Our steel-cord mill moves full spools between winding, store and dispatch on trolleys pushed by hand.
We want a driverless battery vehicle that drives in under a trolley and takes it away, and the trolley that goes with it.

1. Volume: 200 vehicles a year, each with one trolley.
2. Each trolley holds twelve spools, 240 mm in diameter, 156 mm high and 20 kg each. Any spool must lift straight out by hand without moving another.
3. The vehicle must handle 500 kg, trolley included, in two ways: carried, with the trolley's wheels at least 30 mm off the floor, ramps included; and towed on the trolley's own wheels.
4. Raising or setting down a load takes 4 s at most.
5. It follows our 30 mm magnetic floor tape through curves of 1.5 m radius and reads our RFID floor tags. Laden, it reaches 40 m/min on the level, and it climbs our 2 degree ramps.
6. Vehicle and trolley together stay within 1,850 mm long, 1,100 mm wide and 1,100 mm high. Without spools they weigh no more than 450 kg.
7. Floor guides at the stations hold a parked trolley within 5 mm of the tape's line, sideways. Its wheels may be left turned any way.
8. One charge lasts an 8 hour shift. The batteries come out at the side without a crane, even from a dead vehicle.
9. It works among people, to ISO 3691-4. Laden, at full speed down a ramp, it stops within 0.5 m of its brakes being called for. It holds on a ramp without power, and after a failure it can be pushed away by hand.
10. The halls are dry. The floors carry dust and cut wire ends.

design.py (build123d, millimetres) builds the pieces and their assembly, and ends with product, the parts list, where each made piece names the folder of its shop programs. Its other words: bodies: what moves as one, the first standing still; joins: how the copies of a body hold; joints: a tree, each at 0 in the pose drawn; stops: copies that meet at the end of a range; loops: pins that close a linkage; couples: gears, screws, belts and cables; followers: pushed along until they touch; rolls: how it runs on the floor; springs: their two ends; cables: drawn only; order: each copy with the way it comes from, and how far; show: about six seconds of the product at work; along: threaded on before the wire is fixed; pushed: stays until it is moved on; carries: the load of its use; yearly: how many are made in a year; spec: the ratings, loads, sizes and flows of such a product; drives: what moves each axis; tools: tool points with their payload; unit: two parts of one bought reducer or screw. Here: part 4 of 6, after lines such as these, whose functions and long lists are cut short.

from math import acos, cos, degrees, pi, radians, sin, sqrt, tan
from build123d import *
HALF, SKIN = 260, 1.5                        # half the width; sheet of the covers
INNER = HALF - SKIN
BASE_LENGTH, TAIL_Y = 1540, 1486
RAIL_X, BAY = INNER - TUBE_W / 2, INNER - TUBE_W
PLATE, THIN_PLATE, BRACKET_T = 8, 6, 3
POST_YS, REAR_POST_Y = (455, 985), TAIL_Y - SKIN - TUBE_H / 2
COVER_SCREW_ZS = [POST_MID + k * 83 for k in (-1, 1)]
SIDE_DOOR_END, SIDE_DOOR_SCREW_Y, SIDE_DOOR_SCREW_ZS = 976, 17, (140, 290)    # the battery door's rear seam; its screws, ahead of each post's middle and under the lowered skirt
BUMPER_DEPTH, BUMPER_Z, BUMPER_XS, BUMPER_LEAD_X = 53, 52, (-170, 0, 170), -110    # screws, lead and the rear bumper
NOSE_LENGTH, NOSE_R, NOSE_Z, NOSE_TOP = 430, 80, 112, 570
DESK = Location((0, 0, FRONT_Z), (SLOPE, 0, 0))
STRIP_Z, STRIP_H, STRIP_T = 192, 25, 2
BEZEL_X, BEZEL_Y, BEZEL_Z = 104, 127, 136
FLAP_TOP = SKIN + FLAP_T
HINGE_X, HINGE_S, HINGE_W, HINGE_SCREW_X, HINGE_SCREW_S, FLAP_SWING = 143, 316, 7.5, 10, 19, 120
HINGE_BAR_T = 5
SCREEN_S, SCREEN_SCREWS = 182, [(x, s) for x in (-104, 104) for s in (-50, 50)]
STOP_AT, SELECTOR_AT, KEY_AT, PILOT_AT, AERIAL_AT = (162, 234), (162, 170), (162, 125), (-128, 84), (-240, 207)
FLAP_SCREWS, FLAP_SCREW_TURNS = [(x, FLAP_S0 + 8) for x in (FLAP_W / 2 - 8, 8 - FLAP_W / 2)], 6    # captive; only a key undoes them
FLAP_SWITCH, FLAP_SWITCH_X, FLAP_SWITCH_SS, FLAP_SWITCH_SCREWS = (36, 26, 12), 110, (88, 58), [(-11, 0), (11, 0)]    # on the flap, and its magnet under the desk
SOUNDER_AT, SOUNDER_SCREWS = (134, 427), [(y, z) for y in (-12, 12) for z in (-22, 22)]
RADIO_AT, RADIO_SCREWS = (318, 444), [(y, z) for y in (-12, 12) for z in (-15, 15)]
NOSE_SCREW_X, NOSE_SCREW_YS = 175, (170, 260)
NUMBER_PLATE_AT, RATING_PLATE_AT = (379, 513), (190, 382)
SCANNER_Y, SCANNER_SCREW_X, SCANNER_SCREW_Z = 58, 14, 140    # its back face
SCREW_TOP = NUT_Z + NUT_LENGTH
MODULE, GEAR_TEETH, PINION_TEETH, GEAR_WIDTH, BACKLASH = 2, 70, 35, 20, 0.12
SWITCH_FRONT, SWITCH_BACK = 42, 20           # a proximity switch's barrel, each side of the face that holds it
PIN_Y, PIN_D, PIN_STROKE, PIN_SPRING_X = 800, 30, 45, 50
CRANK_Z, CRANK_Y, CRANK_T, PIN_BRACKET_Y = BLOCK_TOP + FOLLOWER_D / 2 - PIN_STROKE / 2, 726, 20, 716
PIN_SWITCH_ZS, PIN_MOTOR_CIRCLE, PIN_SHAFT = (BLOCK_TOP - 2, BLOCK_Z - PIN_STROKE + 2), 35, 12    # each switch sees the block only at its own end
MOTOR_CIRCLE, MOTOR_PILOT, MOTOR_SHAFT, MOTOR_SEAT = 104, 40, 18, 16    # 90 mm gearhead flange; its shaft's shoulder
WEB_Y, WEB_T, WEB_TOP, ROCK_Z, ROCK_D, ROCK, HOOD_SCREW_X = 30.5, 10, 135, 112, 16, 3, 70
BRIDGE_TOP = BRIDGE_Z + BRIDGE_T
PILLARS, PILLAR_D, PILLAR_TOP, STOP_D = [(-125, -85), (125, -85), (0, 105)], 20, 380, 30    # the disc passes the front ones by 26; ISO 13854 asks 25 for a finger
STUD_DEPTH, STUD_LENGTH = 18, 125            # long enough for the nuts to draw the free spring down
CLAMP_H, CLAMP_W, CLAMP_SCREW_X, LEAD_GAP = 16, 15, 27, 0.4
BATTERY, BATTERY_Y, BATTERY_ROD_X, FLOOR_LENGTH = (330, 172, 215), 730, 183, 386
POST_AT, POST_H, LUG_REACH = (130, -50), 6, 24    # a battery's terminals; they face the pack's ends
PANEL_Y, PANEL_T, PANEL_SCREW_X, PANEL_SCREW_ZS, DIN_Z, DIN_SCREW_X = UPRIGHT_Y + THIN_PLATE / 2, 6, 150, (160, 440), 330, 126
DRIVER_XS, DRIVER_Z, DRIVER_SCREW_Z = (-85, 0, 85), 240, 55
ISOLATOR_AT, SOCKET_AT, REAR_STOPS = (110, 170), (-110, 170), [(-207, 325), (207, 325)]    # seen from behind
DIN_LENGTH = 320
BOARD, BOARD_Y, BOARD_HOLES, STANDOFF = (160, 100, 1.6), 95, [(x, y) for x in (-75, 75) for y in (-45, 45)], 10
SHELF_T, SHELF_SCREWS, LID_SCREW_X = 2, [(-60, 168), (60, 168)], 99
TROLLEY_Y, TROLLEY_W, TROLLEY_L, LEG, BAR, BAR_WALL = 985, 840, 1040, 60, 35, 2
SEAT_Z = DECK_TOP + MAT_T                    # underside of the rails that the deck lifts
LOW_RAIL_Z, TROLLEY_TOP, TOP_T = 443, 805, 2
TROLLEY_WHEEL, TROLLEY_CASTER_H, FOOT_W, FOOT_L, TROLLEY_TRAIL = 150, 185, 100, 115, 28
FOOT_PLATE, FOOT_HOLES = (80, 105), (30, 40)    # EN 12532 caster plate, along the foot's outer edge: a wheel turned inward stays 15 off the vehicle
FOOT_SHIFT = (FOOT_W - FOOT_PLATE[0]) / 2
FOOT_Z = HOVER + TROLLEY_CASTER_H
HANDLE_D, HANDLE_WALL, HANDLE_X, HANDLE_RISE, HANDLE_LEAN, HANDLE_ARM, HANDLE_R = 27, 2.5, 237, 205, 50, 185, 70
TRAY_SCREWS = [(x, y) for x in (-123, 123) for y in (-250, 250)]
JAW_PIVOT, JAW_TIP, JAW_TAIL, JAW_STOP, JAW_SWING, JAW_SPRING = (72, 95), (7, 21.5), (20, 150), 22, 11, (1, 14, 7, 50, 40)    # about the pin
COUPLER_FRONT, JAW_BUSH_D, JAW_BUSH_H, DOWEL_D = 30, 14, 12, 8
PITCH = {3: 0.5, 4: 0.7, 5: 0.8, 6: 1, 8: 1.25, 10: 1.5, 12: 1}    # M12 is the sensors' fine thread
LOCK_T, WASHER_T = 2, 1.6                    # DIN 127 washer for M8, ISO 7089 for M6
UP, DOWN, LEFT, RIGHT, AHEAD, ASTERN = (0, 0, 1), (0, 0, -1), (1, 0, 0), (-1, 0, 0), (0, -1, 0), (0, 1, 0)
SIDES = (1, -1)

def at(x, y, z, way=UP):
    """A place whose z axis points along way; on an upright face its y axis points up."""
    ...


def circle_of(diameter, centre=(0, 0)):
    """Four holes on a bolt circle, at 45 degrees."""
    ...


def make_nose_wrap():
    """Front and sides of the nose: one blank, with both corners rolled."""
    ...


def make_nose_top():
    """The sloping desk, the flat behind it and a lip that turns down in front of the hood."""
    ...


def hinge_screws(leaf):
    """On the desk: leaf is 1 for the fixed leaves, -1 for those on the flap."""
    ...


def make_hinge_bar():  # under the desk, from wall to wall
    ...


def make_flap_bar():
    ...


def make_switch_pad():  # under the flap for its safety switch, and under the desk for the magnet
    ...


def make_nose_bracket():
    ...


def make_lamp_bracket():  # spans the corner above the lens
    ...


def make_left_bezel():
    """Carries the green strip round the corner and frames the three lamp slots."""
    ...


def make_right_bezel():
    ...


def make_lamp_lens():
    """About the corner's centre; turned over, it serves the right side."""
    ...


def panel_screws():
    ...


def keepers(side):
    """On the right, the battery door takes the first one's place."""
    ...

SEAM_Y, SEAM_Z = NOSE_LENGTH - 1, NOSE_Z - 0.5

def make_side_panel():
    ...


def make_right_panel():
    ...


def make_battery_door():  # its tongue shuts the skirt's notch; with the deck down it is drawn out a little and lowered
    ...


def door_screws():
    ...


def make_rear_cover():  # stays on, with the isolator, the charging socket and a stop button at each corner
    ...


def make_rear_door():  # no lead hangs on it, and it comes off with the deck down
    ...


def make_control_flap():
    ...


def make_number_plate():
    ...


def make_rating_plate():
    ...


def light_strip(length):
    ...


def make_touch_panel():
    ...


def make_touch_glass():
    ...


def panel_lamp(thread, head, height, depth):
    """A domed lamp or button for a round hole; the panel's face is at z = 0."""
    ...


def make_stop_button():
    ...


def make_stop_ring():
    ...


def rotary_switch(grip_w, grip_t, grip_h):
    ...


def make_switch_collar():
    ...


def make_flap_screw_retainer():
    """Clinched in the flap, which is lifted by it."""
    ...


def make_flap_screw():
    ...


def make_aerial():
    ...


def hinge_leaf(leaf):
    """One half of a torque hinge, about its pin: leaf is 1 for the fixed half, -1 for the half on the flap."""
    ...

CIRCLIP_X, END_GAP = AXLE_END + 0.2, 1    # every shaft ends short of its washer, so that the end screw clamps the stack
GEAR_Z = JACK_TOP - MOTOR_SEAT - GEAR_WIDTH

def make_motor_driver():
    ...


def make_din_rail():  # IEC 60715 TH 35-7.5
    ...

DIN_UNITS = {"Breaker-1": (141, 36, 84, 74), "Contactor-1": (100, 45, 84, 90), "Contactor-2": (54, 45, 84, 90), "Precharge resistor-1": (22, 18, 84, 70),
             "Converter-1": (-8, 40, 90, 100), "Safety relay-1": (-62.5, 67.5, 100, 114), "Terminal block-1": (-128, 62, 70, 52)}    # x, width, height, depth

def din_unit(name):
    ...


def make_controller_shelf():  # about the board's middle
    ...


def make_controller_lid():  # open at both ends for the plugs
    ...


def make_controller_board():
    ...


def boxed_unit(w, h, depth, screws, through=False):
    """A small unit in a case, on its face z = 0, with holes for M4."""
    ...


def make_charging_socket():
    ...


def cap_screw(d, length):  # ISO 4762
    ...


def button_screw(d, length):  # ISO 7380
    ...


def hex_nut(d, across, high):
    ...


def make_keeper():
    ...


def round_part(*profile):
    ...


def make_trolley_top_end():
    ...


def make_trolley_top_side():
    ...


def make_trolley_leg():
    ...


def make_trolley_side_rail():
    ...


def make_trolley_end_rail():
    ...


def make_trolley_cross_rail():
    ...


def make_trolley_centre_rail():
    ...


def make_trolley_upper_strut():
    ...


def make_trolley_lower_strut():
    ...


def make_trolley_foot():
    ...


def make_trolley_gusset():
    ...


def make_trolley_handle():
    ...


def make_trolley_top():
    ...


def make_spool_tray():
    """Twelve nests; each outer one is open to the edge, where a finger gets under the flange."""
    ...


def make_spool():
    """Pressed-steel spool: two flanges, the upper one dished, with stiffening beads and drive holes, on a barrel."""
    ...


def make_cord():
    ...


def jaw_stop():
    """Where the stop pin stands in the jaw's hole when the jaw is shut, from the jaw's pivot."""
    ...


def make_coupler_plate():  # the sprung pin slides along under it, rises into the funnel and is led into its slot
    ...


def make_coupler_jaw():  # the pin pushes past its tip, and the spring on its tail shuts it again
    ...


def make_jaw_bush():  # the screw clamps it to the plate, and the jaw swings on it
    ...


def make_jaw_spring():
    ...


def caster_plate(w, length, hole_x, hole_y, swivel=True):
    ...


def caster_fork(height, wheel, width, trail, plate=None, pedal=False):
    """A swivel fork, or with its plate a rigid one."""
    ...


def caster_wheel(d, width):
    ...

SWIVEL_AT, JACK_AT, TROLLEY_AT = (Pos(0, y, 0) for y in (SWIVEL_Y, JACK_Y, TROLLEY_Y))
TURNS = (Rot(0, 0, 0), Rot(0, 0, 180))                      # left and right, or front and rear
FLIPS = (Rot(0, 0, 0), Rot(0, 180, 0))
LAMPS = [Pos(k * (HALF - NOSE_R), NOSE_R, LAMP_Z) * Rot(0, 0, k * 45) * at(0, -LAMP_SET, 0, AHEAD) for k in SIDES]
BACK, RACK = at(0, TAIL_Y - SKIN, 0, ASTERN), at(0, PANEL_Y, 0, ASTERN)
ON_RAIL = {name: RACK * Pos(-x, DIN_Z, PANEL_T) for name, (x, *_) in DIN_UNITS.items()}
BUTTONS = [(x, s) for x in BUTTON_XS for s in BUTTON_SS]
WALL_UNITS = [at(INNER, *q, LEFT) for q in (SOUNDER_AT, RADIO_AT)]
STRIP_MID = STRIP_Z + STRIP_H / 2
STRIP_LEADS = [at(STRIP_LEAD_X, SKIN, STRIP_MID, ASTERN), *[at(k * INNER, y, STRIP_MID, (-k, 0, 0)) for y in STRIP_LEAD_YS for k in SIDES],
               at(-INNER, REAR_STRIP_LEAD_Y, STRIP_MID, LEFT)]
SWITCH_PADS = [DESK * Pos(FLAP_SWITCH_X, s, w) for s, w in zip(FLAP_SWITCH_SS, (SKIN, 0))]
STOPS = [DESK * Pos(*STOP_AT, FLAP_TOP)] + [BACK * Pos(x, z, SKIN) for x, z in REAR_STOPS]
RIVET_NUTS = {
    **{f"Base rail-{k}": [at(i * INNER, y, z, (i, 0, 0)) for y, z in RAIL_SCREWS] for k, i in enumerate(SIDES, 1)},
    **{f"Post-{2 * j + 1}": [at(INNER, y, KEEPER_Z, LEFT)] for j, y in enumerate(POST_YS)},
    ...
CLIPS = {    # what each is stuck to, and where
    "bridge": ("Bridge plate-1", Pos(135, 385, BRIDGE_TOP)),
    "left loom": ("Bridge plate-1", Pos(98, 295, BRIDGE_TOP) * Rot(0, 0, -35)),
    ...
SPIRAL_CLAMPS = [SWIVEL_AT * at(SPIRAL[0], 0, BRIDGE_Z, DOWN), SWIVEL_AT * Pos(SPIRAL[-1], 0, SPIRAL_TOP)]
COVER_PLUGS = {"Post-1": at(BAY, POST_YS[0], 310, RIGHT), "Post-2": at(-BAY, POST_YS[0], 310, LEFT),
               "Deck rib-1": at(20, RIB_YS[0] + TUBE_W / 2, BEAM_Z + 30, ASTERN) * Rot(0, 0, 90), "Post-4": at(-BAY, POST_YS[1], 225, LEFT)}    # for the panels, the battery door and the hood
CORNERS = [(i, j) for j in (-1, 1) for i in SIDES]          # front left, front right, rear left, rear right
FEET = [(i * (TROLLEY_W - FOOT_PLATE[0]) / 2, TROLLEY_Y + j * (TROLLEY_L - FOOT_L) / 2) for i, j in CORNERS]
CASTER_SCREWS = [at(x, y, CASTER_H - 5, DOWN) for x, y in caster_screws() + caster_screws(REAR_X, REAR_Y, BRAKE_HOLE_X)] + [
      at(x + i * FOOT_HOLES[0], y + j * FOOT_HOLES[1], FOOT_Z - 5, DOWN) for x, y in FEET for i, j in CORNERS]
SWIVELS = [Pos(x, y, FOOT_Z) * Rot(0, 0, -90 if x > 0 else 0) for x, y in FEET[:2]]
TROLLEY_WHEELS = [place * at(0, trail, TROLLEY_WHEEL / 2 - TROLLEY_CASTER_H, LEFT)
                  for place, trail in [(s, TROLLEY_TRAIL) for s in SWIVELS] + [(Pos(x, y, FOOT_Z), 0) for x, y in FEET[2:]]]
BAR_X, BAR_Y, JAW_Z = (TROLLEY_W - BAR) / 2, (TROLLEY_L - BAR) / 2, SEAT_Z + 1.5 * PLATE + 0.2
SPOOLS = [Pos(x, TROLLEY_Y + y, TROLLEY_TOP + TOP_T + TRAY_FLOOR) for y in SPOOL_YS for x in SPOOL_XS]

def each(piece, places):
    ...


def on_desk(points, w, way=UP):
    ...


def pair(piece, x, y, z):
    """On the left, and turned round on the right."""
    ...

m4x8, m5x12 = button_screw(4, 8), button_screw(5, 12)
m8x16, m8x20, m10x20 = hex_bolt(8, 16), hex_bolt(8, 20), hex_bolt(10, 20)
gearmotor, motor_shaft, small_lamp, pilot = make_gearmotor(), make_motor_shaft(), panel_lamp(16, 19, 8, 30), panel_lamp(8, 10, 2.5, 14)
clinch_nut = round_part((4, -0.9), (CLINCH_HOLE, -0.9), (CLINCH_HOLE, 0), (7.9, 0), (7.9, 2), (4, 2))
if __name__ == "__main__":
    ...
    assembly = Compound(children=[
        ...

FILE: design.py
        *each(make_motor_driver(), [at(x, PANEL_Y, DRIVER_Z, AHEAD) for x in DRIVER_XS]),  # Motor driver
        *each(button_screw(4, 10), [at(x, PANEL_Y - 4, DRIVER_Z + k * DRIVER_SCREW_Z, AHEAD) for x in DRIVER_XS for k in SIDES]),  # Driver screw
        RACK * Pos(0, DIN_Z, PANEL_T) * make_din_rail(),  # DIN rail-1
        *each(m4x8, [RACK * Pos(k * DIN_SCREW_X, DIN_Z, PANEL_T + 1) for k in SIDES]),  # Rail screw
        ON_RAIL["Breaker-1"] * din_unit("Breaker-1"),  # Breaker-1
        *each(din_unit("Contactor-1"), [ON_RAIL["Contactor-1"], ON_RAIL["Contactor-2"]]),  # Contactor
        ON_RAIL["Precharge resistor-1"] * din_unit("Precharge resistor-1"),  # Precharge resistor-1
        ON_RAIL["Converter-1"] * din_unit("Converter-1"),  # Converter-1
        ON_RAIL["Safety relay-1"] * din_unit("Safety relay-1"),  # Safety relay-1
        ON_RAIL["Terminal block-1"] * din_unit("Terminal block-1"),  # Terminal block-1
        Pos(0, BOARD_Y, BRIDGE_TOP) * make_controller_shelf(),  # Controller shelf-1
        *each(clinch_nut, [at(k * LID_SCREW_X, BOARD_Y, BRIDGE_TOP, DOWN) for k in SIDES] + [BACK * at(x, z, 0, DOWN) for x, z in door_screws()] + on_desk(FLAP_SCREWS, 0, DOWN)
              + [SPIRAL_CLAMPS[1] * at(k * CLAMP_SCREW_X, 0, -SKIN, DOWN) for k in SIDES]),  # Clinch nut
        *each(button_screw(6, 8), [Pos(x, y, BRIDGE_TOP + SHELF_T) for x, y in SHELF_SCREWS]),  # Shelf screw
        *each(round_part((3, 0), (4.2, 0), (4.2, STANDOFF), (3, STANDOFF)), [Pos(x, BOARD_Y + y, BRIDGE_TOP) for x, y in BOARD_HOLES]),  # Standoff
        Pos(0, BOARD_Y, BRIDGE_TOP + STANDOFF) * make_controller_board(),  # Controller board-1
        *each(button_screw(3, 6), [Pos(x, BOARD_Y + y, BRIDGE_TOP + STANDOFF + BOARD[2]) for x, y in BOARD_HOLES]),  # Board screw
        Pos(0, BOARD_Y, BRIDGE_TOP + SHELF_T) * make_controller_lid(),  # Controller lid-1
        *pair(button_screw(4, 6), LID_SCREW_X, BOARD_Y, BRIDGE_TOP + SHELF_T + SKIN),  # Lid screw
        # Covers
        Pos(HALF - SKIN / 2, 0, 0) * make_side_panel(),  # Side panel-1
        Pos(SKIN / 2 - HALF, 0, 0) * make_right_panel(),  # Right panel-1
        Pos(SKIN / 2 - HALF, 0, 0) * make_battery_door(),  # Battery door-1
        *each(m5x12, [at(-HALF, y - SIDE_DOOR_SCREW_Y, z, RIGHT) for y in POST_YS for z in SIDE_DOOR_SCREW_ZS]),  # Battery door screw
        *each(m5x12, [at(k * HALF, y, z, (k, 0, 0)) for k in SIDES for y, z in panel_screws()]),  # Panel screw
        *each(make_keeper(), [at(k * INNER, y, z, (k, 0, 0)) for k in SIDES for y, z in keepers(k)]),  # Keeper
        *each(round_part((3.2, 1.5), (10, 1.5, 0.5), (10, 0), (6, 0), (6, -SKIN), (3.2, -SKIN)), STRIP_LEADS),  # Small grommet
        at(HALF, (TAIL_Y + SEAM_Y) / 2, STRIP_MID, LEFT) * light_strip(TAIL_Y - NOSE_LENGTH),  # Side light strip-1
        at(-HALF, (SIDE_DOOR_END + SEAM_Y - 1) / 2, STRIP_MID, RIGHT) * light_strip(SIDE_DOOR_END - NOSE_LENGTH - 1),  # Door light strip-1
        at(-HALF, (TAIL_Y + SIDE_DOOR_END) / 2, STRIP_MID, RIGHT) * light_strip(TAIL_Y - SIDE_DOOR_END - 1),  # Right light strip-1
        BACK * make_rear_cover(),  # Rear cover-1
        *each(m5x12, [BACK * Pos(k * RAIL_X, z, SKIN) for k in SIDES for z in COVER_SCREW_ZS]),  # Cover screw
        BACK * Pos(0, 0, SKIN) * make_rear_door(),  # Rear door-1
        *each(button_screw(4, 6), [BACK * Pos(x, z, 2 * SKIN) for x, z in door_screws()]),  # Door screw
        BACK * Pos(*ISOLATOR_AT, SKIN) * rotary_switch(44, 10, 22),  # Isolator-1
        BACK * Pos(*SOCKET_AT, SKIN) * make_charging_socket(),  # Charging socket-1
        Pos() * make_nose_wrap(),  # Nose wrap-1
        Pos() * make_nose_top(),  # Nose top-1
        DESK * make_hinge_bar(),  # Hinge bar-1
        *pair(make_nose_bracket(), NOSE_SCREW_X, sum(NOSE_SCREW_YS) / 2, BRIDGE_TOP),  # Nose bracket
        *each(button_screw(6, 10), [Pos(k * NOSE_SCREW_X, y, BRIDGE_TOP + BRACKET_T) for k in SIDES for y in NOSE_SCREW_YS]),  # Nose screw
        *each(make_lamp_bracket(), LAMPS),  # Lamp bracket
        *each(panel_lamp(8, 36, 20, 8), LAMPS),  # Corner lamp
        *each(make_lamp_lens(), [Pos(0, NOSE_R, (STRIP_Z + STRIP_H + BEZEL_Z) / 2) * flip * Pos(HALF - NOSE_R, 0, 0) for flip in FLIPS]),  # Lamp lens
        Pos() * make_left_bezel(),  # Left bezel-1
        Pos() * make_right_bezel(),  # Right bezel-1
        at(0, 0, STRIP_MID, AHEAD) * light_strip(2 * BEZEL_X - 1),  # Front light strip-1
        *each(light_strip(NOSE_LENGTH - BEZEL_Y - 2), [at(k * HALF, (NOSE_LENGTH + BEZEL_Y - 1) / 2, STRIP_MID, (k, 0, 0)) for k in SIDES]),  # Nose light strip
        at(HALF, *NUMBER_PLATE_AT, LEFT) * make_number_plate(),  # Number plate-1
        Pos(*RATING_PLATE_AT, NOSE_TOP) * make_rating_plate(),  # Rating plate-1
        WALL_UNITS[0] * boxed_unit(44, 62, 28, SOUNDER_SCREWS),  # Sounder-1
        WALL_UNITS[1] * boxed_unit(84, 56, 26, RADIO_SCREWS),  # Radio-1
        *each(m4x8, [unit * Pos(y, z, SKIN) for unit, screws in zip(WALL_UNITS, (SOUNDER_SCREWS, RADIO_SCREWS)) for y, z in screws]),  # Wall screw
        DESK * Pos(*AERIAL_AT, SKIN) * make_aerial(),  # Aerial-1
        # Control flap
        DESK * Pos(0, 0, SKIN) * make_control_flap(),  # Control flap-1
        DESK * Pos(0, 0, SKIN) * make_flap_bar(),  # Flap bar-1
        *each(make_flap_screw_retainer(), on_desk(FLAP_SCREWS, FLAP_TOP)),  # Flap screw retainer
        *each(make_flap_screw(), on_desk(FLAP_SCREWS, FLAP_TOP)),  # Flap screw
        *each(make_switch_pad(), SWITCH_PADS),  # Switch pad
        SWITCH_PADS[0] * Pos(0, 0, -HINGE_BAR_T) * boxed_unit(*FLAP_SWITCH, FLAP_SWITCH_SCREWS, through=True),  # Flap switch-1
        SWITCH_PADS[1] * Pos(0, 0, -HINGE_BAR_T) * boxed_unit(*FLAP_SWITCH, FLAP_SWITCH_SCREWS, through=True),  # Coded magnet-1
        *each(button_screw(4, 16), [pad * at(x, s, -HINGE_BAR_T - FLAP_SWITCH[2], DOWN) for pad in SWITCH_PADS for x, s in FLAP_SWITCH_SCREWS]),  # Flap switch screw
        *each(hinge_leaf(1), on_desk([(k * HINGE_X, HINGE_S) for k in SIDES], HINGE_W)),  # Hinge fixed leaf
        *each(hinge_leaf(-1), on_desk([(k * HINGE_X, HINGE_S) for k in SIDES], HINGE_W)),  # Hinge moving leaf
        *each(m4x8, on_desk(hinge_screws(1), SKIN + 2) + on_desk(hinge_screws(-1), FLAP_TOP + 2)),  # Hinge screw
        DESK * Pos(0, SCREEN_S, FLAP_TOP) * make_touch_panel(),  # Touch panel-1
        DESK * Pos(0, SCREEN_S, FLAP_TOP) * make_touch_glass(),  # Touch panel glass-1
        *each(m4x8, on_desk([(x, SCREEN_S + s) for x, s in SCREEN_SCREWS], SKIN, DOWN)),  # Touch panel screw
        *each(make_stop_ring(), STOPS),  # Stop ring
        *each(make_stop_button(), [stop * Pos(0, 0, 1.5) for stop in STOPS]),  # Stop button
        *each(make_switch_collar(), on_desk([SELECTOR_AT, KEY_AT], FLAP_TOP)),  # Switch collar
        DESK * Pos(*SELECTOR_AT, FLAP_TOP + 1.5) * rotary_switch(26, 7, 16),  # Selector-1
        DESK * Pos(*KEY_AT, FLAP_TOP + 1.5) * rotary_switch(18, 2.5, 20),  # Key switch-1
        *each(small_lamp, on_desk(BUTTONS[:6], FLAP_TOP)),  # Green button
        DESK * Pos(*BUTTONS[6], FLAP_TOP) * small_lamp,  # Red button-1
        DESK * Pos(*BUTTONS[7], FLAP_TOP) * small_lamp,  # Black button-1
        *each(hex_nut(16, 19, 4), on_desk(BUTTONS, SKIN, DOWN)),  # Small ring nut
        *each(hex_nut(22, 27, 6), on_desk([STOP_AT, SELECTOR_AT, KEY_AT], SKIN, DOWN) + [BACK * at(*q, 0, DOWN) for q in (ISOLATOR_AT, SOCKET_AT, *REAR_STOPS)]),  # Ring nut
        # Trolley and its load
        *each(make_trolley_top_end(), [TROLLEY_AT * turn * Pos(0, -BAR_Y, TROLLEY_TOP - BAR / 2) for turn in TURNS]),  # Trolley top end
        *each(make_trolley_top_side(), [TROLLEY_AT * Rot(0, 0, k * 90) * Pos(0, -BAR_X, TROLLEY_TOP - BAR / 2) for k in SIDES]),  # Trolley top side
        *each(make_trolley_leg(), [Pos(i * (TROLLEY_W - LEG) / 2, TROLLEY_Y + j * (TROLLEY_L - LEG) / 2, (TROLLEY_TOP - BAR + FOOT_Z + PLATE) / 2) for i, j in CORNERS]),  # Trolley leg
        *each(make_trolley_side_rail(), [Pos(k * BAR_X, TROLLEY_Y, z + BAR / 2) for z in (SEAT_Z, LOW_RAIL_Z) for k in SIDES]),  # Trolley side rail
        *each(make_trolley_end_rail(), [Pos(0, TROLLEY_Y - k * BAR_Y, SEAT_Z + BAR / 2) for k in SIDES]),  # Trolley end rail
        *each(make_trolley_cross_rail(), [Pos(0, TROLLEY_Y, z) for z in (TROLLEY_TOP - BAR / 2, SEAT_Z + BAR / 2)]),  # Trolley cross rail
        Pos(0, (TROLLEY_Y - BAR_Y + BAR / 2 + PIN_Y - COUPLER_FRONT) / 2, SEAT_Z + BAR / 2) * make_trolley_centre_rail(),  # Trolley centre rail-1
        *pair(make_trolley_upper_strut(), BAR_X, TROLLEY_Y, (SEAT_Z + TROLLEY_TOP) / 2),  # Trolley upper strut
        *pair(make_trolley_lower_strut(), BAR_X, TROLLEY_Y, (SEAT_Z + LOW_RAIL_Z + BAR) / 2),  # Trolley lower strut
        *each(make_trolley_foot(), [Pos(x, y, FOOT_Z) * TURNS[x < 0] * Pos(-FOOT_SHIFT, 0, 0) for x, y in FEET]),  # Trolley foot
        *each(make_trolley_gusset(), [Pos(i * (TROLLEY_W / 2 - LEG + 8), TROLLEY_Y + j * (TROLLEY_L / 2 - LEG), FOOT_Z + PLATE) * TURNS[j > 0] for i, j in CORNERS]),  # Trolley gusset
        Pos(0, TROLLEY_Y - (TROLLEY_L + HANDLE_D) / 2, SEAT_Z) * make_trolley_handle(),  # Trolley handle-1
        Pos(0, TROLLEY_Y, TROLLEY_TOP) * make_trolley_top(),  # Trolley top-1
        Pos(0, PIN_Y, SEAT_Z) * make_coupler_plate(),  # Coupler plate-1
        *each(make_coupler_jaw(), [Pos(0, PIN_Y, JAW_Z) * flip * Pos(*JAW_PIVOT, 0) for flip in FLIPS]),  # Coupler jaw
        *pair(make_jaw_bush(), JAW_PIVOT[0], PIN_Y + JAW_PIVOT[1], SEAT_Z + PLATE),  # Jaw bush
        *pair(cap_screw(8, 20), JAW_PIVOT[0], PIN_Y + JAW_PIVOT[1], SEAT_Z + PLATE + JAW_BUSH_H),  # Jaw screw
        *pair(round_part((0, 0), (DOWEL_D, 0, 0.8), (DOWEL_D, 16, 0.8), (0, 16)), JAW_PIVOT[0] + jaw_stop().X, PIN_Y + JAW_PIVOT[1] + jaw_stop().Y, SEAT_Z),  # Jaw stop pin
        at(-JAW_TAIL[0], PIN_Y + JAW_TAIL[1], JAW_Z, LEFT) * make_jaw_spring(),  # Jaw spring-1
        *each(caster_plate(*FOOT_PLATE, *FOOT_HOLES), [Pos(x, y, FOOT_Z) for x, y in FEET[:2]]),  # Trolley caster plate
        *each(caster_fork(TROLLEY_CASTER_H, TROLLEY_WHEEL, 45, TROLLEY_TRAIL, pedal=True), SWIVELS),  # Trolley caster fork
        *each(caster_wheel(TROLLEY_WHEEL, 45), TROLLEY_WHEELS[:2]),  # Trolley caster wheel
        *each(caster_fork(TROLLEY_CASTER_H, TROLLEY_WHEEL, 45, 0, caster_plate(*FOOT_PLATE, *FOOT_HOLES, swivel=False)), [Pos(x, y, FOOT_Z) for x, y in FEET[2:]]),  # Trolley rigid fork
        *each(caster_wheel(TROLLEY_WHEEL, 45), TROLLEY_WHEELS[2:]),  # Trolley rigid wheel
        *each(m8x16, [c * Pos(0, 0, LOCK_T) for c in CASTER_SCREWS[16:]]),  # Trolley caster screw
        Pos(0, TROLLEY_Y, TROLLEY_TOP + TOP_T) * make_spool_tray(),  # Spool tray-1
        *each(round_part((0, -19), (0.8, -19), (4.2, -15.6), (4.2, 0), (8, 0), (8, 3.5, 1.4), (0, 3.5)), [at(x, TROLLEY_Y + y, TROLLEY_TOP, DOWN) for x, y in TRAY_SCREWS]),  # Tray screw
        *each(make_spool(), SPOOLS),  # Spool
        *each(make_cord(), SPOOLS),  # Cord
    ])


# ======== The product
STEEL, SHEET, SHAFT, FREE = "mild steel S235", "steel DC01", "steel C45", "free-cutting steel 11SMnPb30"
ORANGE, GREEN, GREY, ZINC, BLACK = "#ee4a0c paint", "#9db83c paint", "#4c5256 paint", "zinc steel", "blackened steel"


def made(material, finish, *names):
    return {name: {"folder": name.lower().replace(" ", "_"), "material": material, "finish": finish} for name in names}


def standard(size, *names):
    return {name: {"bought": size} for name in names}


def bought(name, finish, grams, threads=(), material="steel", **more):
    return {"bought": name, "finish": finish, "material": material, "grams": grams, "threads": list(threads), **more}


def thread(d, start, end, pitch=None, male=False):
    return {"male": male, "d": d, "pitch": pitch or PITCH[d], "from": list(start), "to": list(end)}


def barrel(d, depth, pitch=1):
    return [thread(d, (0, 0, 0), (0, 0, -depth), pitch, male=True)]


def blind(d, points, depth):
    return [thread(d, (x, y, 0), (x, y, -depth)) for x, y in points]


def n(name, *numbers):
    return [f"{name}-{k}" for k in numbers]


def first(name, count, start=1):
    return n(name, *range(start, start + count))


def put(copies, way=UP, travel=60, **more):
    return {"put": [copies] if isinstance(copies, str) else copies, "from": [round(v, 4) for v in way], "travel": travel, **more}


def steer(copy, *moves):
    return {"put": [copy], "path": [list(move) for move in moves]}


def group(name, *steps):
    return {"group": name, "steps": list(steps)}


def start(*copies):
    return {"put": list(copies)}


def joined(how, one, *others):
    return [[one, other, how] for other in others]


def hinge(name, on, moves, point, axis, **more):
    return {"name": name, "type": "hinge", "on": on, "moves": moves, "at": list(point), "axis": list(axis), **more}


def slide(name, on, moves, point, axis, span, **more):
    return {"name": name, "type": "slide", "on": on, "moves": moves, "at": list(point), "axis": list(axis), "range": span, **more}


def axis_of(place):
    return [round(v, 4) for v in Plane(place).z_dir]


def back(way):
    return [-v for v in way]


WHEEL_MOTOR = "brushless gear motor 24 V 400 W 3000 rpm, 30:1, 90 mm flange, with 0.6 N m spring-applied brake and sin/cos safety encoder"
LIFT_MOTOR = "brushless gear motor 24 V 400 W 3000 rpm, 5:1, 90 mm flange, with brake and encoder"
PIN_MOTOR = "self-locking worm gear motor 24 V 60 W 30 rpm 8 N m"
CYLINDER = "electric cylinder 24 V 50 W, 2500 N, 8 mm/s, 60 mm stroke, self-locking, with end-position signals and a socket for winding by hand"
TYRE = "press-on tyre 150 x 50 - 100, DIN 7845: urethane cast and bonded on a steel band"
REAR_CASTER = "rigid caster 100 x 36, urethane, 300 kg, with spring-applied brake 24 V 15 W, 12 N m, and release screws"
CAPTIVE_SCREW = "captive panel screw M4 with hexagon socket, in a self-clinching retainer"
STEERING_SENSOR = "absolute hollow-shaft angle sensor 24 V 1 W, two channels, PL d, 10 mm hexagon bore"
BALL_SCREW, CAM_FOLLOWER, HINGE = "ball screw SFU2505 with nut, ends machined, with a thrust collar", "cam follower CF8, 19 x 11", "torque hinge 36 x 52, 2.5 N m"
CASTER, SWIVEL_CASTER, RIGID_CASTER = "swivel caster 100 x 36, urethane, 300 kg", "swivel caster 150 x 45 with brake, nylon, 300 kg", "rigid caster 150 x 45, nylon, 300 kg"
TOUCH_PANEL, SPOOL = "7-inch touch panel 24 V 6 W with an aluminium bezel", "spool of brass-plated steel cord, 20 kg"
MOTOR_THREADS, SHAFT_THREAD = blind(8, circle_of(MOTOR_CIRCLE),
      16), [thread(8, (0, 0, MOTOR_SEAT + GEAR_WIDTH - END_GAP), (0, 0, MOTOR_SEAT + GEAR_WIDTH - END_GAP - 17))]

pieces = {
    **made(STEEL, ORANGE, "Base rail", "End tube", "Cross tube", "Ledge", "Rear ledge", "Stub post", "Battery guide", "Post", "Rear post", "Bridge plate", "Pillar", "Lug",
           "Battery floor", "Jack plate", "Axle plate", "Upright", "Guide plate", "Guide bracket", "Scanner bracket", "Reader bracket", "Spring plate", "Spring cup",
           "Deck beam", "Deck rib", "Deck pad", "Deck plate", "Pin motor bracket", "Nose bracket", "Hinge bar", "Switch pad"),
    **made(SHEET, ORANGE, "Nose wrap", "Nose top", "Lamp bracket", "Side panel", "Right panel", "Battery door", "Rear cover", "Rear door", "Hood",
           "Hood front", "Hood back", "Gear guard", "Cable duct"),
    **made(SHEET, GREY, "Control flap", "Battery tray", "Battery fence", "Chain guard", "Cable tray"),
    **made(SHEET, ZINC, "Controller shelf", "Controller lid"),
    **made(STEEL, GREY, "Cheek", "Web", "Guard end", "Sensor hood", "Cable drum", "Tray rim", "Flap bar"),
    **made(STEEL, ZINC, "End washer", "Stop washer", "Switch flag", "Spring seat", "Bearing cap", "Battery bar", "Lever", "Crank", "Coupler jaw"),
    **made(STEEL, BLACK, "Wheel hub", "Sleeve", "Nut tube", "Screw housing"),
    **made(FREE, BLACK, "Long spacer", "Short spacer", "Spring rod", "Jaw bush", "Sensor rod", "Rod socket"),
    **made(SHAFT, BLACK, "Drive axle", "Rock pin", "Clevis pin", "Gear", "Pinion", "Pin block", "Column"),
    **made("alloy steel 42CrMo4", BLACK, "Disc"),
    **made("hardened shaft steel", "chrome", "Guide rod"),    # the shafting is bought hard-chromed
    **made("hardened shaft steel", "steel", "Tow pin"),
    **made("spring steel", "steel", "Column spring", "Pin spring", "Jaw spring"),
    **made("rubber NBR", "black rubber", "Mat", "Stop sleeve", "Nut pad"),
    **made("acetal (POM)", "white plastic", "Battery slide", "Spiral clamp"),
    **made("felt", "grey felt", "Wiper"),
    **made("acrylic", "#14d830 plastic", "Left bezel", "Right bezel"),
    **made("acrylic", "#ff6a3c plastic", "Lamp lens"),
    **made("aluminium 5052-H32", "aluminium", "Number plate", "Rating plate", "Electrics plate"),
    **made("FR4", "green plastic", "Controller board"),
    **made(STEEL, GREEN, "Trolley top end", "Trolley top side", "Trolley leg", "Trolley side rail", "Trolley end rail", "Trolley cross rail", "Trolley centre rail",
           "Trolley upper strut", "Trolley lower strut", "Trolley foot", "Trolley gusset", "Trolley handle", "Trolley top", "Coupler plate"),
    **made("plywood", "#d9ccb0 paint", "Spool tray"),
    # In the running gear, the jack, the tow pin and the coupler, screws without a lock washer go in with medium-strength thread locker
    **standard("ISO7380 M3x6", "Board screw"),
    **standard("ISO7380 M4x6", "Lid screw", "Door screw"),
    **standard("ISO7380 M4x8", "Scanner screw", "Tape sensor screw", "Chain guard screw", "Rail screw", "Wall screw", "Hinge screw", "Touch panel screw"),
    **standard("ISO7380 M4x10", "Driver screw", "Steering sensor screw"),
    **standard("ISO7380 M4x12", "Pin motor screw"),
    **standard("ISO7380 M4x16", "Flap switch screw"),
    **standard("ISO7380 M4x25", "Spiral clamp screw"),
    **standard("ISO7380 M5x10", "Sensor hood screw"),
    **standard("ISO7380 M5x12", "Guard screw", "Hood screw", "Panel screw", "Cover screw", "Battery door screw", "Battery tray screw"),
    **standard("ISO7380 M6x8", "Shelf screw"),
    **standard("ISO7380 M6x10", "Nose screw"),
    **standard("ISO7380 M6x12", "Electrics plate screw", "Spring seat screw"),
    **standard("ISO7380 M8x20", "Motor clamp screw"),
    **standard("ISO4762 M4x30", "Reader screw"),
    **standard("ISO4762 M5x10", "Bearing cap screw"),
    **standard("ISO4762 M5x12", "Bumper screw"),
    **standard("ISO4762 M5x16", "Guide bearing screw"),
    **standard("ISO4762 M5x30", "Connector screw"),
    **standard("ISO4762 M6x16", "Sprocket screw", "Pin bearing screw"),
    **standard("ISO4762 M6x20", "Nut tube screw"),
    **standard("ISO4762 M6x50", "Socket screw"),
    **standard("ISO4762 M8x20", "Housing screw", "Jaw screw"),
    **standard("ISO4017 M8x12", "Terminal screw"),
    **standard("ISO4017 M8x16", "Caster screw", "Trolley caster screw"),
    **standard("ISO4017 M8x20", "End screw", "Motor screw", "Sleeve screw", "Spring rod screw"),
    **standard("ISO4017 M10x20", "Washer screw", "Rod screw"),
    **standard("ISO4017 M10x25", "Tow pin screw"),
    **standard("ISO10642 M4x16", "Slide screw"),
    **standard("ISO10642 M6x16", "Disc screw"),
    **standard("ISO4026 M5x10", "Flag set screw"),
    **standard("ISO4026 M6x10", "Crank set screw"),
    **standard("ISO4026 M6x35", "Tension screw"),
    **standard("ISO4026 M8x16", "Rod set screw"),
    **standard("ISO7089 M6", "Socket washer"),
    **standard("ISO7040 M8", "Battery nut"),
    **standard("ISO7040 M10", "Pillar nut"),
    **standard("ISO2338 8x16", "Jaw stop pin"),
    **standard("ROD M6x20", "Sensor rod stud"),
    **standard("ROD M8x205", "Battery rod"),
    **standard(f"ROD M10x{STUD_LENGTH}", "Pillar stud"),
    **standard("TAPPING 4.2x19", "Tray screw"),
    **standard("CLINCH M4", "Clinch nut"),
    **standard("STANDOFF M3x10", "Standoff"),
    **standard("DIN6799 12", "Rock clip"),
    **standard("DIN6799 8", "Clevis clip"),
    "Wheel bearing inner ring": bought("deep groove ball bearing 6204 2RS C3", "steel", 35),
    "Wheel bearing outer ring": bought("deep groove ball bearing 6204 2RS C3", "steel", 75),
    "Jack bearing inner ring": bought("angular contact ball bearing 7204 B 2RS", "steel", 35),
    "Jack bearing outer ring": bought("angular contact ball bearing 7204 B 2RS", "steel", 75),
    "Thrust bearing": bought("thrust ball bearing 51104", "steel", 40),
    "Circlip": bought("circlip DIN 472 47 x 1.75", BLACK, 7, material="spring steel", flexible=True),
    "Key": bought("parallel key DIN 6885 6 x 6 x 16", "steel", 4),
    "Lock washer": bought("spring lock washer DIN 127 B8", ZINC, 1.6, material="spring steel"),    # drawn pressed flat, without its slit
    "Rivet nut": bought("knurled blind rivet nut M5 with a small countersunk head", ZINC, 1.6, [thread(5, (0, 0, -3.5), (0, 0, -9.5))]),
    "Keeper": bought("low-head shoulder screw M5 x 10, shoulder 7 x 2", "stainless steel", 5, barrel(5, 10, 0.8)),
    "Motor guide screw": bought("low-head shoulder screw M8 x 12, shoulder 10 x 8", BLACK, 16, barrel(8, 12, 1.25)),
    "Nut pad screw": bought("low-head shoulder screw M6 x 11, shoulder 8 x 12", BLACK, 14, barrel(6, 11)),
    "Rod washer": bought("large washer ISO 7093 for M10", ZINC, 12),
    "Flap screw retainer": bought(CAPTIVE_SCREW, "stainless steel", 4),
    "Flap screw": bought(CAPTIVE_SCREW, "stainless steel", 2, barrel(4, 6, PITCH[4])),
    "Flap switch": bought("coded magnetic safety switch 24 V, two contacts, 5 mm", "#c8201c plastic", 30, material="PBT-GF30"),
    "Coded magnet": bought("coded actuating magnet 36 x 26", "#c8201c plastic", 25, material="PBT-GF30"),
    "Column bush": bought("flanged bronze bush 70 x 80 x 40, PTFE-lined", "bronze", 430, material="bronze"),
    "Guide bearing": bought("self-aligning plain linear bearing 25 mm, PTFE-lined, square flange, 7 kN", "steel", 300),
    "Pin bearing": bought("flanged oil-free bronze guide bush 30 x 45 x 70", "bronze", 690, material="bronze"),
    "Buffer": bought("rubber buffer 25 x 22, M6 stud", "black rubber", 25, barrel(6, 6), "rubber"),
    "Ball transfer unit": bought("heavy-duty ball transfer unit, 25 mm ball, 250 kg, M8 stud", "steel", 250, barrel(8, 12, 1.25)),
    "Wheel gearmotor": bought(WHEEL_MOTOR, "#2b2d30 paint", 5000, MOTOR_THREADS),
    "Wheel gearmotor shaft": bought(WHEEL_MOTOR, "steel", 170, SHAFT_THREAD),
    "Lift gearmotor": bought(LIFT_MOTOR, "#2b2d30 paint", 4700, MOTOR_THREADS),
    "Lift gearmotor shaft": bought(LIFT_MOTOR, "steel", 170, SHAFT_THREAD),
    "Pin gearmotor": bought(PIN_MOTOR, ZINC, 950, blind(4, circle_of(PIN_MOTOR_CIRCLE), 8)),
    "Pin gearmotor shaft": bought(PIN_MOTOR, "steel", 35),
    "Electric cylinder": bought(CYLINDER, "aluminium", 950, material="aluminium"),
    "Electric cylinder rod": bought(CYLINDER, "steel", 300),
    "Ball screw": bought(BALL_SCREW, "steel", 1300, [thread(8, (0, 0, GEAR_Z + END_GAP), (0, 0, GEAR_Z + END_GAP + 17)),
          thread(10, (0, 0, SCREW_TOP), (0, 0, SCREW_TOP - 16))]),
    "Ball nut": bought(BALL_SCREW, "steel", 400),
    "Cam follower stud": bought(CAM_FOLLOWER, "steel", 14, [thread(8, (0, 0, -CRANK_T / 2), (0, 0, -CRANK_T), male=True)]),
    "Cam follower roller": bought(CAM_FOLLOWER, "steel", 15),
    "Motor sprocket": bought("sprocket 08B-1, 21 teeth, bore 18 with keyway", BLACK, 420),
    "Wheel sprocket": bought("plate sprocket 08B-1, 21 teeth, bore 40", BLACK, 230),
    "Chain": bought("roller chain 08B-1, 38 links", "steel", 330),
    "Caster plate": bought(CASTER, ZINC, 500),
    "Caster fork": bought(CASTER, ZINC, 550),
    "Caster wheel": bought(CASTER, "#b5451f plastic", 600, material="urethane"),
    "Rear caster fork": bought(REAR_CASTER, ZINC, 850),
    "Rear brake": bought(REAR_CASTER, "#2b2d30 paint", 1200),
    "Rear caster wheel": bought(REAR_CASTER, "#b5451f plastic", 600, material="urethane"),
    "Tyre band": bought(TYRE, "steel", 780),
    "Tyre": bought(TYRE, "#b5451f plastic", 450, material="urethane"),
    "Trolley caster plate": bought(SWIVEL_CASTER, ZINC, 620),
    "Trolley caster fork": bought(SWIVEL_CASTER, ZINC, 950),
    "Trolley caster wheel": bought(SWIVEL_CASTER, "#e9e2cf plastic", 600, material="PA6"),
    "Trolley rigid fork": bought(RIGID_CASTER, ZINC, 950),
    "Trolley rigid wheel": bought(RIGID_CASTER, "#e9e2cf plastic", 600, material="PA6"),
    "Contact edge": bought("safety contact edge 53 x 39 on aluminium rail, 8.2 kohm, trips at 40 N", "#333333 rubber", 750,
          [thread(5, (x, 0, 0), (x, -10, 0)) for x in BUMPER_XS], "aluminium"),    # the material is the rail's; the profile on it is EPDM
    "Scanner": bought("safety laser scanner 24 V 4 W, PL d, 3 m, two safety outputs, fields chosen by three antivalent input pairs, die-cast case", "black paint", 140,
          [thread(4, (k * SCANNER_SCREW_X, 0, 0), (k * SCANNER_SCREW_X, -8, 0)) for k in SIDES], "aluminium"),
    "Tape sensor": bought("magnetic tape sensor, 16 points, 24 V 2 W, RS-485, potted in an aluminium channel", "black paint", 220,
          blind(4, [(k * HOOD_SCREW_X, -4) for k in SIDES], 8), "aluminium"),
    "RFID reader": bought("RFID reader 24 V 2 W, RS-485", "#e0b020 plastic", 150, material="PBT-GF30"),
    "Proximity switch": bought("inductive proximity switch M12, 4 mm, 24 V", "chrome", 35, barrel(12, SWITCH_BACK), "brass"),
    "Crank switch": bought("inductive proximity switch M12, short, flush, 4 mm, 24 V", "chrome", 25, barrel(12, PLATE + 2), "brass"),
    "Trolley sensor": bought("photoelectric proximity switch M12, 80 mm, with background suppression, 24 V", "chrome", 30, barrel(12, SWITCH_BACK), "brass"),
    "Steering sensor": bought(STEERING_SENSOR, "aluminium", 80, material="aluminium"),
    "Steering sensor rotor": bought(STEERING_SENSOR, "bronze", 35, material="bronze"),

    "Battery": bought("sealed lead battery 12 V 100 Ah", "#26282a plastic", 28000,
                      [thread(8, (k * POST_AT[0], POST_AT[1], BATTERY[2] + POST_H), (k * POST_AT[0], POST_AT[1], BATTERY[2] + POST_H - 12)) for k in SIDES],
                      "ABS"),    # the material is the case's
    "Battery fuse": bought("terminal fuse 80 A 58 V in its insulated holder, for M8", "#c8201c plastic", 70, material="copper"),    # the finish is the insulation's
    "Cable lug": bought("insulated cable lug 16 mm2, for M8", "black plastic", 14, material="copper"),    # the finish is the insulation's
    "Cable clip": bought("self-adhesive cable clamp, 26 x 11 inside", "black plastic", 3, material="PA6"),    # drawn shut, without its latch
    "Battery connector": bought("keyed two-pole battery connector 120 A, both halves", "#c8201c plastic", 190, material="PC"),
    "Cover plug": bought("keyed, latching wire-to-wire plug and socket, three poles, 3 A, on a self-adhesive foot", "black plastic", 3, material="PA6"),
    "Terminal boot": bought("insulating boot for an M8 battery terminal", "black rubber", 4, material="rubber"),
    "Motor driver": bought("brushless motor driver 24 V 25 A, 50 A peak, CAN, with brake output and two-channel safe torque off", "#2b2d30 paint", 380, material="aluminium"),
    "DIN rail": bought(f"DIN rail 35 x 7.5, {DIN_LENGTH} long", ZINC, 110),
    "Breaker": bought("DC circuit breaker 63 A, two poles", "white plastic", 250, material="PA6"),
    "Contactor": bought("DC contactor 24 V 100 A, coil 5 W, with mirror contact", "grey plastic", 480, material="PA6"),
    "Precharge resistor": bought("precharge resistor 10 ohm 25 W, for DIN rail", "aluminium", 110, material="aluminium"),
    "Converter": bought("isolated DC converter 24 V to 24 V 200 W, with fuse", "aluminium", 420, material="aluminium"),
    "Safety relay": bought("configurable safety relay 24 V 6 W, PL d, 20 inputs, 12 monitored outputs, CAN, with a speed monitor for two encoders",
                           "yellow plastic", 400, material="PA6"),
    "Terminal block": bought("distribution terminal block 125 A", "#3a6fb5 plastic", 220, material="PA6"),
    "Isolator": bought("battery isolator switch 100 A, 22 mm", "#c8201c plastic", 110, barrel(22, 14), "PA6"),
    "Charging socket": bought("charging socket 24 V 20 A with fuse and pilot contact, 22 mm", "black plastic", 50, barrel(22, 14), "PA6"),
    "Sounder": bought("warning sounder 24 V 2 W, die-cast case", "black paint", 90, blind(4, SOUNDER_SCREWS, 9), "aluminium"),
    "Radio": bought("Wi-Fi radio module 24 V 3 W", "#2b2d30 paint", 160, blind(4, RADIO_SCREWS, 9), "aluminium"),
    "Aerial": bought("hinged 2.4 GHz aerial with bulkhead socket", "black plastic", 15, barrel(8, 14), "ABS"),
    "Touch panel": bought(TOUCH_PANEL, "#bdb8bc paint", 750, [thread(4, (x, s, 0), (x, s, 6.5)) for x, s in SCREEN_SCREWS], "aluminium"),
    "Touch panel glass": bought(TOUCH_PANEL, "#6fa6c0 plastic", 45, material="glass"),
    "Hinge fixed leaf": bought(HINGE, "stainless steel", 25),
    "Hinge moving leaf": bought(HINGE, "stainless steel", 18),
    "Stop button": bought("emergency stop button 22 mm, two break contacts", "#b81c1c plastic", 60, barrel(22, 14), "PA6"),
    "Stop ring": bought("emergency stop ring 60 mm", "#dcd020 plastic", 4, material="ABS"),
    "Switch collar": bought("legend collar for 22 mm switches", "aluminium", 5, material="aluminium"),
    "Selector": bought("selector switch 22 mm, manual and automatic", "black plastic", 45, barrel(22, 14), "PA6"),
    "Key switch": bought("key switch 22 mm, 24 V 5 A", "#3c3c3c plastic", 60, barrel(22, 14), "PA6"),
    "Green button": bought("lit push button 16 mm 24 V, green", "#2fc070 plastic", 12, barrel(16, 12), "PC"),
    "Red button": bought("lit push button 16 mm 24 V, red", "#f03040 plastic", 12, barrel(16, 12), "PC"),
    "Black button": bought("push button 16 mm, black, two make contacts", "black plastic", 12, barrel(16, 12), "PC"),
    "Green pilot lamp": bought("LED pilot lamp 8 mm 24 V, green", "#50f040 plastic", 4, barrel(8, 14), "PC"),
    "Red pilot lamp": bought("LED pilot lamp 8 mm 24 V, red", "#ff3020 plastic", 4, barrel(8, 14), "PC"),
    "Corner lamp": bought("LED flasher lamp 36 mm 24 V 1 W, amber, on a hollow M8 stud", "#ffc040 plastic", 30, barrel(8, 8), "PC"),
    "Pilot nut": bought("panel nut M8 x 1", "chrome", 3, [thread(8, (0, 0, 0), (0, 0, 4), 1)], "brass"),
    "Switch nut": bought("panel nut M12 x 1", "chrome", 8, [thread(12, (0, 0, 0), (0, 0, 6), 1)], "brass"),
    "Grommet": bought("rubber sleeve grommet for a 10 mm hole and a 5 mm cable", "black rubber", 3, material="rubber"),
    "Small grommet": bought("rubber sleeve grommet for a 6 mm hole and a 3 mm cable", "black rubber", 0.3, material="rubber"),
    "Ring nut": bought("ring nut M22 x 1", "black plastic", 4, [thread(22, (0, 0, 0), (0, 0, 6), 1)], "PA6"),
    "Small ring nut": bought("ring nut M16 x 1", "black plastic", 2, [thread(16, (0, 0, 0), (0, 0, 4), 1)], "PA6"),
    "Front light strip": bought("LED light strip 24 V 1 W, green, 25 x 207", "#14d830 plastic", 14, material="PC"),
    "Nose light strip": bought("LED light strip 24 V 1.5 W, green, 25 x 301", "#14d830 plastic", 20, material="PC"),
    "Side light strip": bought("LED light strip 24 V 5 W, green, 25 x 1056", "#14d830 plastic", 70, material="PC"),
    "Door light strip": bought("LED light strip 24 V 2.6 W, green, 25 x 545", "#14d830 plastic", 36, material="PC"),
    "Right light strip": bought("LED light strip 24 V 2.4 W, green, 25 x 509", "#14d830 plastic", 34, material="PC"),
    "Spool": bought(SPOOL, "#3f95a8 paint", 2000, prop=True),
    "Cord": bought(SPOOL, "brass", 18000, prop=True),
}
pieces["Pillar"]["threads"] = [thread(10, (0, 0, PILLAR_TOP - BRIDGE_TOP), (0, 0, PILLAR_TOP - BRIDGE_TOP - STUD_DEPTH - 3))]


def wheel(k):
    return [f"Wheel hub-{k}", f"Tyre band-{k}", f"Tyre-{k}", f"Circlip-{k}", *n("Wheel bearing outer ring", 2 * k - 1, 2 * k)]


def shaft_end(*numbers):
    return n("End washer", *numbers) + n("Lock washer", *numbers) + n("End screw", *numbers)


def clips(*names):
    return n("Cable clip", *[list(CLIPS).index(name) + 1 for name in names])


def rivet_nuts(*tubes):
    """Each nut in these tubes: its copy, its tube and its place."""
    every = [(tube, place) for tube, places in RIVET_NUTS.items() for place in places]
    return [(f"Rivet nut-{k}", tube, place) for k, (tube, place) in enumerate(every, 1) if tube.startswith(tubes)]


FLAP_FITTINGS = ["Stop button-1", "Selector-1", "Key switch-1", *first("Green button", 6), "Red button-1", "Black button-1", "Green pilot lamp-2"]
FLAP_NUTS = [*first("Ring nut", 3), *first("Small ring nut", 8), "Pilot nut-3"]
TROLLEY_FRAME = [*first("Trolley top end", 2), *first("Trolley top side", 2), *first("Trolley leg", 4), *first("Trolley side rail", 4), *first("Trolley end rail", 2),
                 *first("Trolley cross rail", 2), "Trolley centre rail-1", *first("Trolley upper strut", 2), *first("Trolley lower strut", 2), *first("Trolley foot", 4),
                 *first("Trolley gusset", 4), "Trolley handle-1", "Trolley top-1", "Coupler plate-1"]
SIDE_NAMES = ((1, "left"), (2, "right"))
PANELS = [("Side panel-1", "Small grommet-4", "Side light strip-1"), ("Battery door-1", "Small grommet-5", "Door light strip-1"),
          ("Right panel-1", "Small grommet-6", "Right light strip-1")]

bodies = {
    "frame": ["Base rail-1"],
    "column": ["Column-1", "Disc-1", *first("Disc screw", 4), "Thrust bearing-1", "Sensor rod-1", "Sensor rod stud-1"],
    "steering sensor": ["Steering sensor rotor-1"],
    "drive unit": [*first("Cheek", 2), *first("Web", 2), "Drive axle-1", "Rock pin-1", "Rock clip-1", *first("Wheel gearmotor", 2), *first("Motor guide screw", 4),
                   *first("Motor clamp screw", 4), *first("Tension screw", 2), *first("Chain", 2),
                   *first("Wheel bearing inner ring", 4), *first("Short spacer", 2), *first("Long spacer", 2), *shaft_end(1, 2),
                   *first("Guard end", 4), *first("Chain guard", 2), *first("Chain guard screw", 4), "Cable drum-1", "Cable tray-1", "Tray rim-1",
                   "Spiral clamp-2", *n("Spiral clamp screw", 3, 4), *n("Clinch nut", 9, 10), *clips("right tray", "rear tray"),
                   "Sensor hood-1", *first("Sensor hood screw", 4), "Tape sensor-1", *first("Tape sensor screw", 2)],
    **{f"{side} wheel": [*wheel(k), f"Wheel sprocket-{k}", *first("Sprocket screw", 4, 4 * k - 3)] for k, side in SIDE_NAMES},
    **{f"{side} motor": [f"Wheel gearmotor shaft-{k}", f"Key-{k}", f"Motor sprocket-{k}", *shaft_end(2 + k)] for k, side in SIDE_NAMES},
    **{f"{side} rear wheel": [f"Rear caster wheel-{k}"] for k, side in SIDE_NAMES},
    **{f"{side} caster": [f"Caster fork-{k}"] for k, side in SIDE_NAMES},
    **{f"{side} caster wheel": [f"Caster wheel-{k}"] for k, side in SIDE_NAMES},
    "lever": ["Lever-1", "Ball transfer unit-1"],
    "cylinder": ["Electric cylinder-1"],
    "cylinder rod": ["Electric cylinder rod-1", "Clevis pin-2", "Clevis clip-2"],
    "lift screw": ["Ball screw-1", "Gear-1", "Key-4", "Long spacer-3", *first("Jack bearing inner ring", 2), *shaft_end(6), "Stop washer-1", "Washer screw-1"],
    "lift motor": ["Lift gearmotor shaft-1", "Pinion-1", "Key-3", *shaft_end(5)],
    "deck": [*first("Deck beam", 2), *first("Deck rib", 5), *first("Deck pad", 4), "Deck plate-1", "Pin motor bracket-1", *first("Guide rod", 4), "Switch flag-1",
             "Flag set screw-1", *first("Rod socket", 4), *first("Rod set screw", 4), "Nut pad-1", *first("Nut pad screw", 4), "Trolley sensor-1", "Cover plug-3",
             *[nut for nut, _, _ in rivet_nuts("Deck beam")], *clips("deck"), *first("Rod washer", 4), *first("Socket washer", 16), *first("Socket screw", 16), "Crank switch-1",
             *first("Rod screw", 4), "Ball nut-1", "Nut tube-1", *first("Nut tube screw", 4), "Hood-1", "Hood front-1", "Hood back-1", *first("Hood screw", 8),
             "Mat-1", "Wiper-1",
             "Green pilot lamp-1", "Red pilot lamp-1", *first("Pilot nut", 2), "Pin bearing-1", *first("Pin bearing screw", 4), *first("Spring rod", 2),
             *first("Spring rod screw", 2),
             *first("Pin spring", 2), *first("Spring seat", 2), *first("Spring seat screw", 2), "Pin gearmotor-1", *first("Pin motor screw", 4),
             *n("Proximity switch", 3, 4), *n("Switch nut", 3, 4, 5)],
    "crank": ["Pin gearmotor shaft-1", "Crank-1", "Crank set screw-1", "Cam follower stud-1"],
    "crank roller": ["Cam follower roller-1"],
    "tow pin": ["Tow pin-1", "Pin block-1", "Stop washer-2", "Tow pin screw-1"],
    "flap": ["Control flap-1", *first("Hinge moving leaf", 2), *first("Hinge screw", 4, 5), "Flap bar-1", *clips("left panel", "right panel"), "Touch panel-1",
          "Touch panel glass-1", *first("Touch panel screw", 4),
             "Stop ring-1", *first("Switch collar", 2), *FLAP_FITTINGS, *FLAP_NUTS, *first("Flap screw retainer", 2), "Switch pad-1", "Flap switch-1",
             *first("Flap switch screw", 2)],
    **{f"{side} flap screw": [f"Flap screw-{k}"] for k, side in SIDE_NAMES},
    "trolley": [*TROLLEY_FRAME, *first("Jaw bush", 2), *first("Jaw screw", 2), *first("Jaw stop pin", 2), "Jaw spring-1", *first("Trolley caster plate", 2),
          *first("Trolley rigid fork", 2),
                *first("Trolley caster screw", 16), *first("Lock washer", 16, 23), "Spool tray-1", *first("Tray screw", 4), *first("Spool", 12), *first("Cord", 12)],
    **{f"{side} jaw": [f"Coupler jaw-{k}"] for k, side in SIDE_NAMES},
    **{f"trolley {side} caster": [f"Trolley caster fork-{k}"] for k, side in SIDE_NAMES},
    **{f"trolley {side} front wheel": [f"Trolley caster wheel-{k}"] for k, side in SIDE_NAMES},
    **{f"trolley {side} rear wheel": [f"Trolley rigid wheel-{k}"] for k, side in SIDE_NAMES},
}

joins = [
    # MIG fillet welds; stitched on the covers
    *[j for k in (1, 2) for j in joined("weld", f"Base rail-{k}", *first("End tube", 2), *first("Cross tube", 2), *n("Stub post", k, k + 2), "Axle plate-1",
          *n("Post", k, k + 2), f"Rear post-{k}", "Battery floor-1")],
    *joined("weld", "Ledge-1", "End tube-1", "Scanner bracket-1"), *joined("weld", "Rear ledge-1", "End tube-2"), *joined("weld", "Reader bracket-1", "Cross tube-1"),
    *joined("weld", "Battery floor-1", *first("Battery guide", 2)), *joined("weld", "Battery tray-1", *first("Battery fence", 2)),
    *joined("weld", "Bridge plate-1", *first("Stub post", 4), *first("Pillar", 3), *n("Lug", 1, 2)),
    *joined("weld", "Jack plate-1", *first("Cross tube", 2)), *joined("weld", "Axle plate-1", *first("Rear post", 2), *first("Upright", 2)),
    *joined("weld", "Guide plate-1", *first("Post", 4), *first("Rear post", 2), *first("Upright", 2)),
    *[j for k in (1, 2) for j in joined("weld", f"Cable duct-{k}", f"Post-{k + 2}", "Axle plate-1")],
    *[j for k in (1, 2) for j in ([f"Guide bracket-{k}", f"Post-{k}", "weld"], [f"Guide bracket-{k + 2}", f"Rear post-{k}", "weld"])],
    *joined("weld", "Hinge bar-1", "Nose top-1", "Nose wrap-1"), *joined("weld", "Control flap-1", "Flap bar-1", "Switch pad-1"), ["Switch pad-2", "Nose top-1", "weld"],
    *joined("weld", "Spring plate-1", "Spring cup-1", *n("Lug", 3, 4)),
    *[j for k in (1, 2) for j in joined("weld", f"Cheek-{k}", *first("Web", 2), *n("Guard end", 2 * k - 1, 2 * k))
          + joined("weld", f"Deck beam-{k}", *first("Deck rib", 5), *n("Deck pad", k, k + 2))],
    *joined("weld", "Deck rib-1", *n("Deck pad", 1, 2)), *joined("weld", "Deck rib-5", *n("Deck pad", 3, 4)),
    *joined("weld", "Cable drum-1", "Sensor hood-1", "Cable tray-1"), ["Tray rim-1", "Cable tray-1", "weld"],
    *joined("weld", "Deck plate-1", *n("Deck rib", 2, 3, 4), "Pin motor bracket-1"),
    *joined("weld", "Hood-1", "Hood front-1", "Hood back-1"), *joined("weld", "Nose wrap-1", "Nose top-1", *first("Nose bracket", 2), *first("Lamp bracket", 2)),
    *[j for k in (1, 2) for j in joined("weld", f"Trolley top side-{k}", *first("Trolley top end", 2), "Trolley cross rail-1", f"Trolley upper strut-{k}",
          *n("Trolley leg", k, k + 2), "Trolley top-1")
      + joined("weld", f"Trolley side rail-{k}", *n("Trolley leg", k, k + 2), "Trolley cross rail-2", f"Trolley upper strut-{k}", f"Trolley lower strut-{k}")
      + joined("weld", f"Trolley side rail-{k + 2}", *n("Trolley leg", k, k + 2), f"Trolley lower strut-{k}")
      + joined("weld", f"Trolley end rail-{k}", *n("Trolley leg", 2 * k - 1, 2 * k))],
    *[j for k in range(1, 5) for j in joined("weld", f"Trolley leg-{k}", f"Trolley foot-{k}", f"Trolley gusset-{k}")
          + joined("weld", f"Trolley foot-{k}", f"Trolley gusset-{k}")],
    *joined("weld", "Trolley handle-1", "Trolley top end-1", "Trolley end rail-1"), *joined("weld", "Trolley centre rail-1", "Trolley end rail-1", "Coupler plate-1"),
    *joined("weld", "Coupler plate-1", "Trolley cross rail-2"),
    *[j for k in (1, 2) for j in
          joined("press", f"Wheel hub-{k}", f"Tyre band-{k}", *n("Wheel bearing outer ring", 2 * k - 1, 2 * k)) + joined("snap", f"Circlip-{k}", f"Wheel hub-{k}")],
    *joined("press", "Sleeve-1", *first("Column bush", 2)), *[[f"Grommet-{k}", f"End tube-{k}", "press"] for k in (1, 2)],
    *joined("press", "Coupler plate-1", *first("Jaw stop pin", 2)),
    *joined("press", "Controller shelf-1", *first("Standoff", 4), *first("Clinch nut", 2)),
    *joined("press", "Rear cover-1", *first("Clinch nut", 4, 3)), *joined("press", "Nose top-1", *n("Clinch nut", 7, 8)),
    *joined("press", "Cable tray-1", *n("Clinch nut", 9, 10)), *joined("press", "Control flap-1", *first("Flap screw retainer", 2)),
    *[[f"Terminal boot-{k}", f"Battery-{(k + 1) // 2}", "press"] for k in range(1, 5)], *[[f"Cover plug-{k}", host, "glue"] for k, host in enumerate(COVER_PLUGS, 1)],
    *joined("press", "Nose wrap-1", *first("Small grommet", 3)), *[[grommet, panel, "press"] for panel, grommet, _ in PANELS],
    *[[nut, tube, "crimp"] for nut, tube, _ in rivet_nuts(*RIVET_NUTS)], *[[*clips(name), host, "glue"] for name, (host, _) in CLIPS.items()],
    ["Rock clip-1", "Rock pin-1", "snap"], *[[f"Clevis clip-{k}", f"Clevis pin-{k}", "snap"] for k in (1, 2, 3)],
    *joined("snap", "DIN rail-1", *DIN_UNITS),
    *joined("glue", "Nose wrap-1", "Left bezel-1", "Right bezel-1", *first("Lamp lens", 2), "Front light strip-1", *first("Nose light strip", 2), "Number plate-1"),    # acrylic foam tape
    *joined("glue", "Nose top-1", "Rating plate-1"), *joined("glue", "Stop sleeve-1", "Pillar-3"), *joined("glue", "Hood-1", "Mat-1", "Wiper-1"),
    *[[panel, strip, "glue"] for panel, _, strip in PANELS],
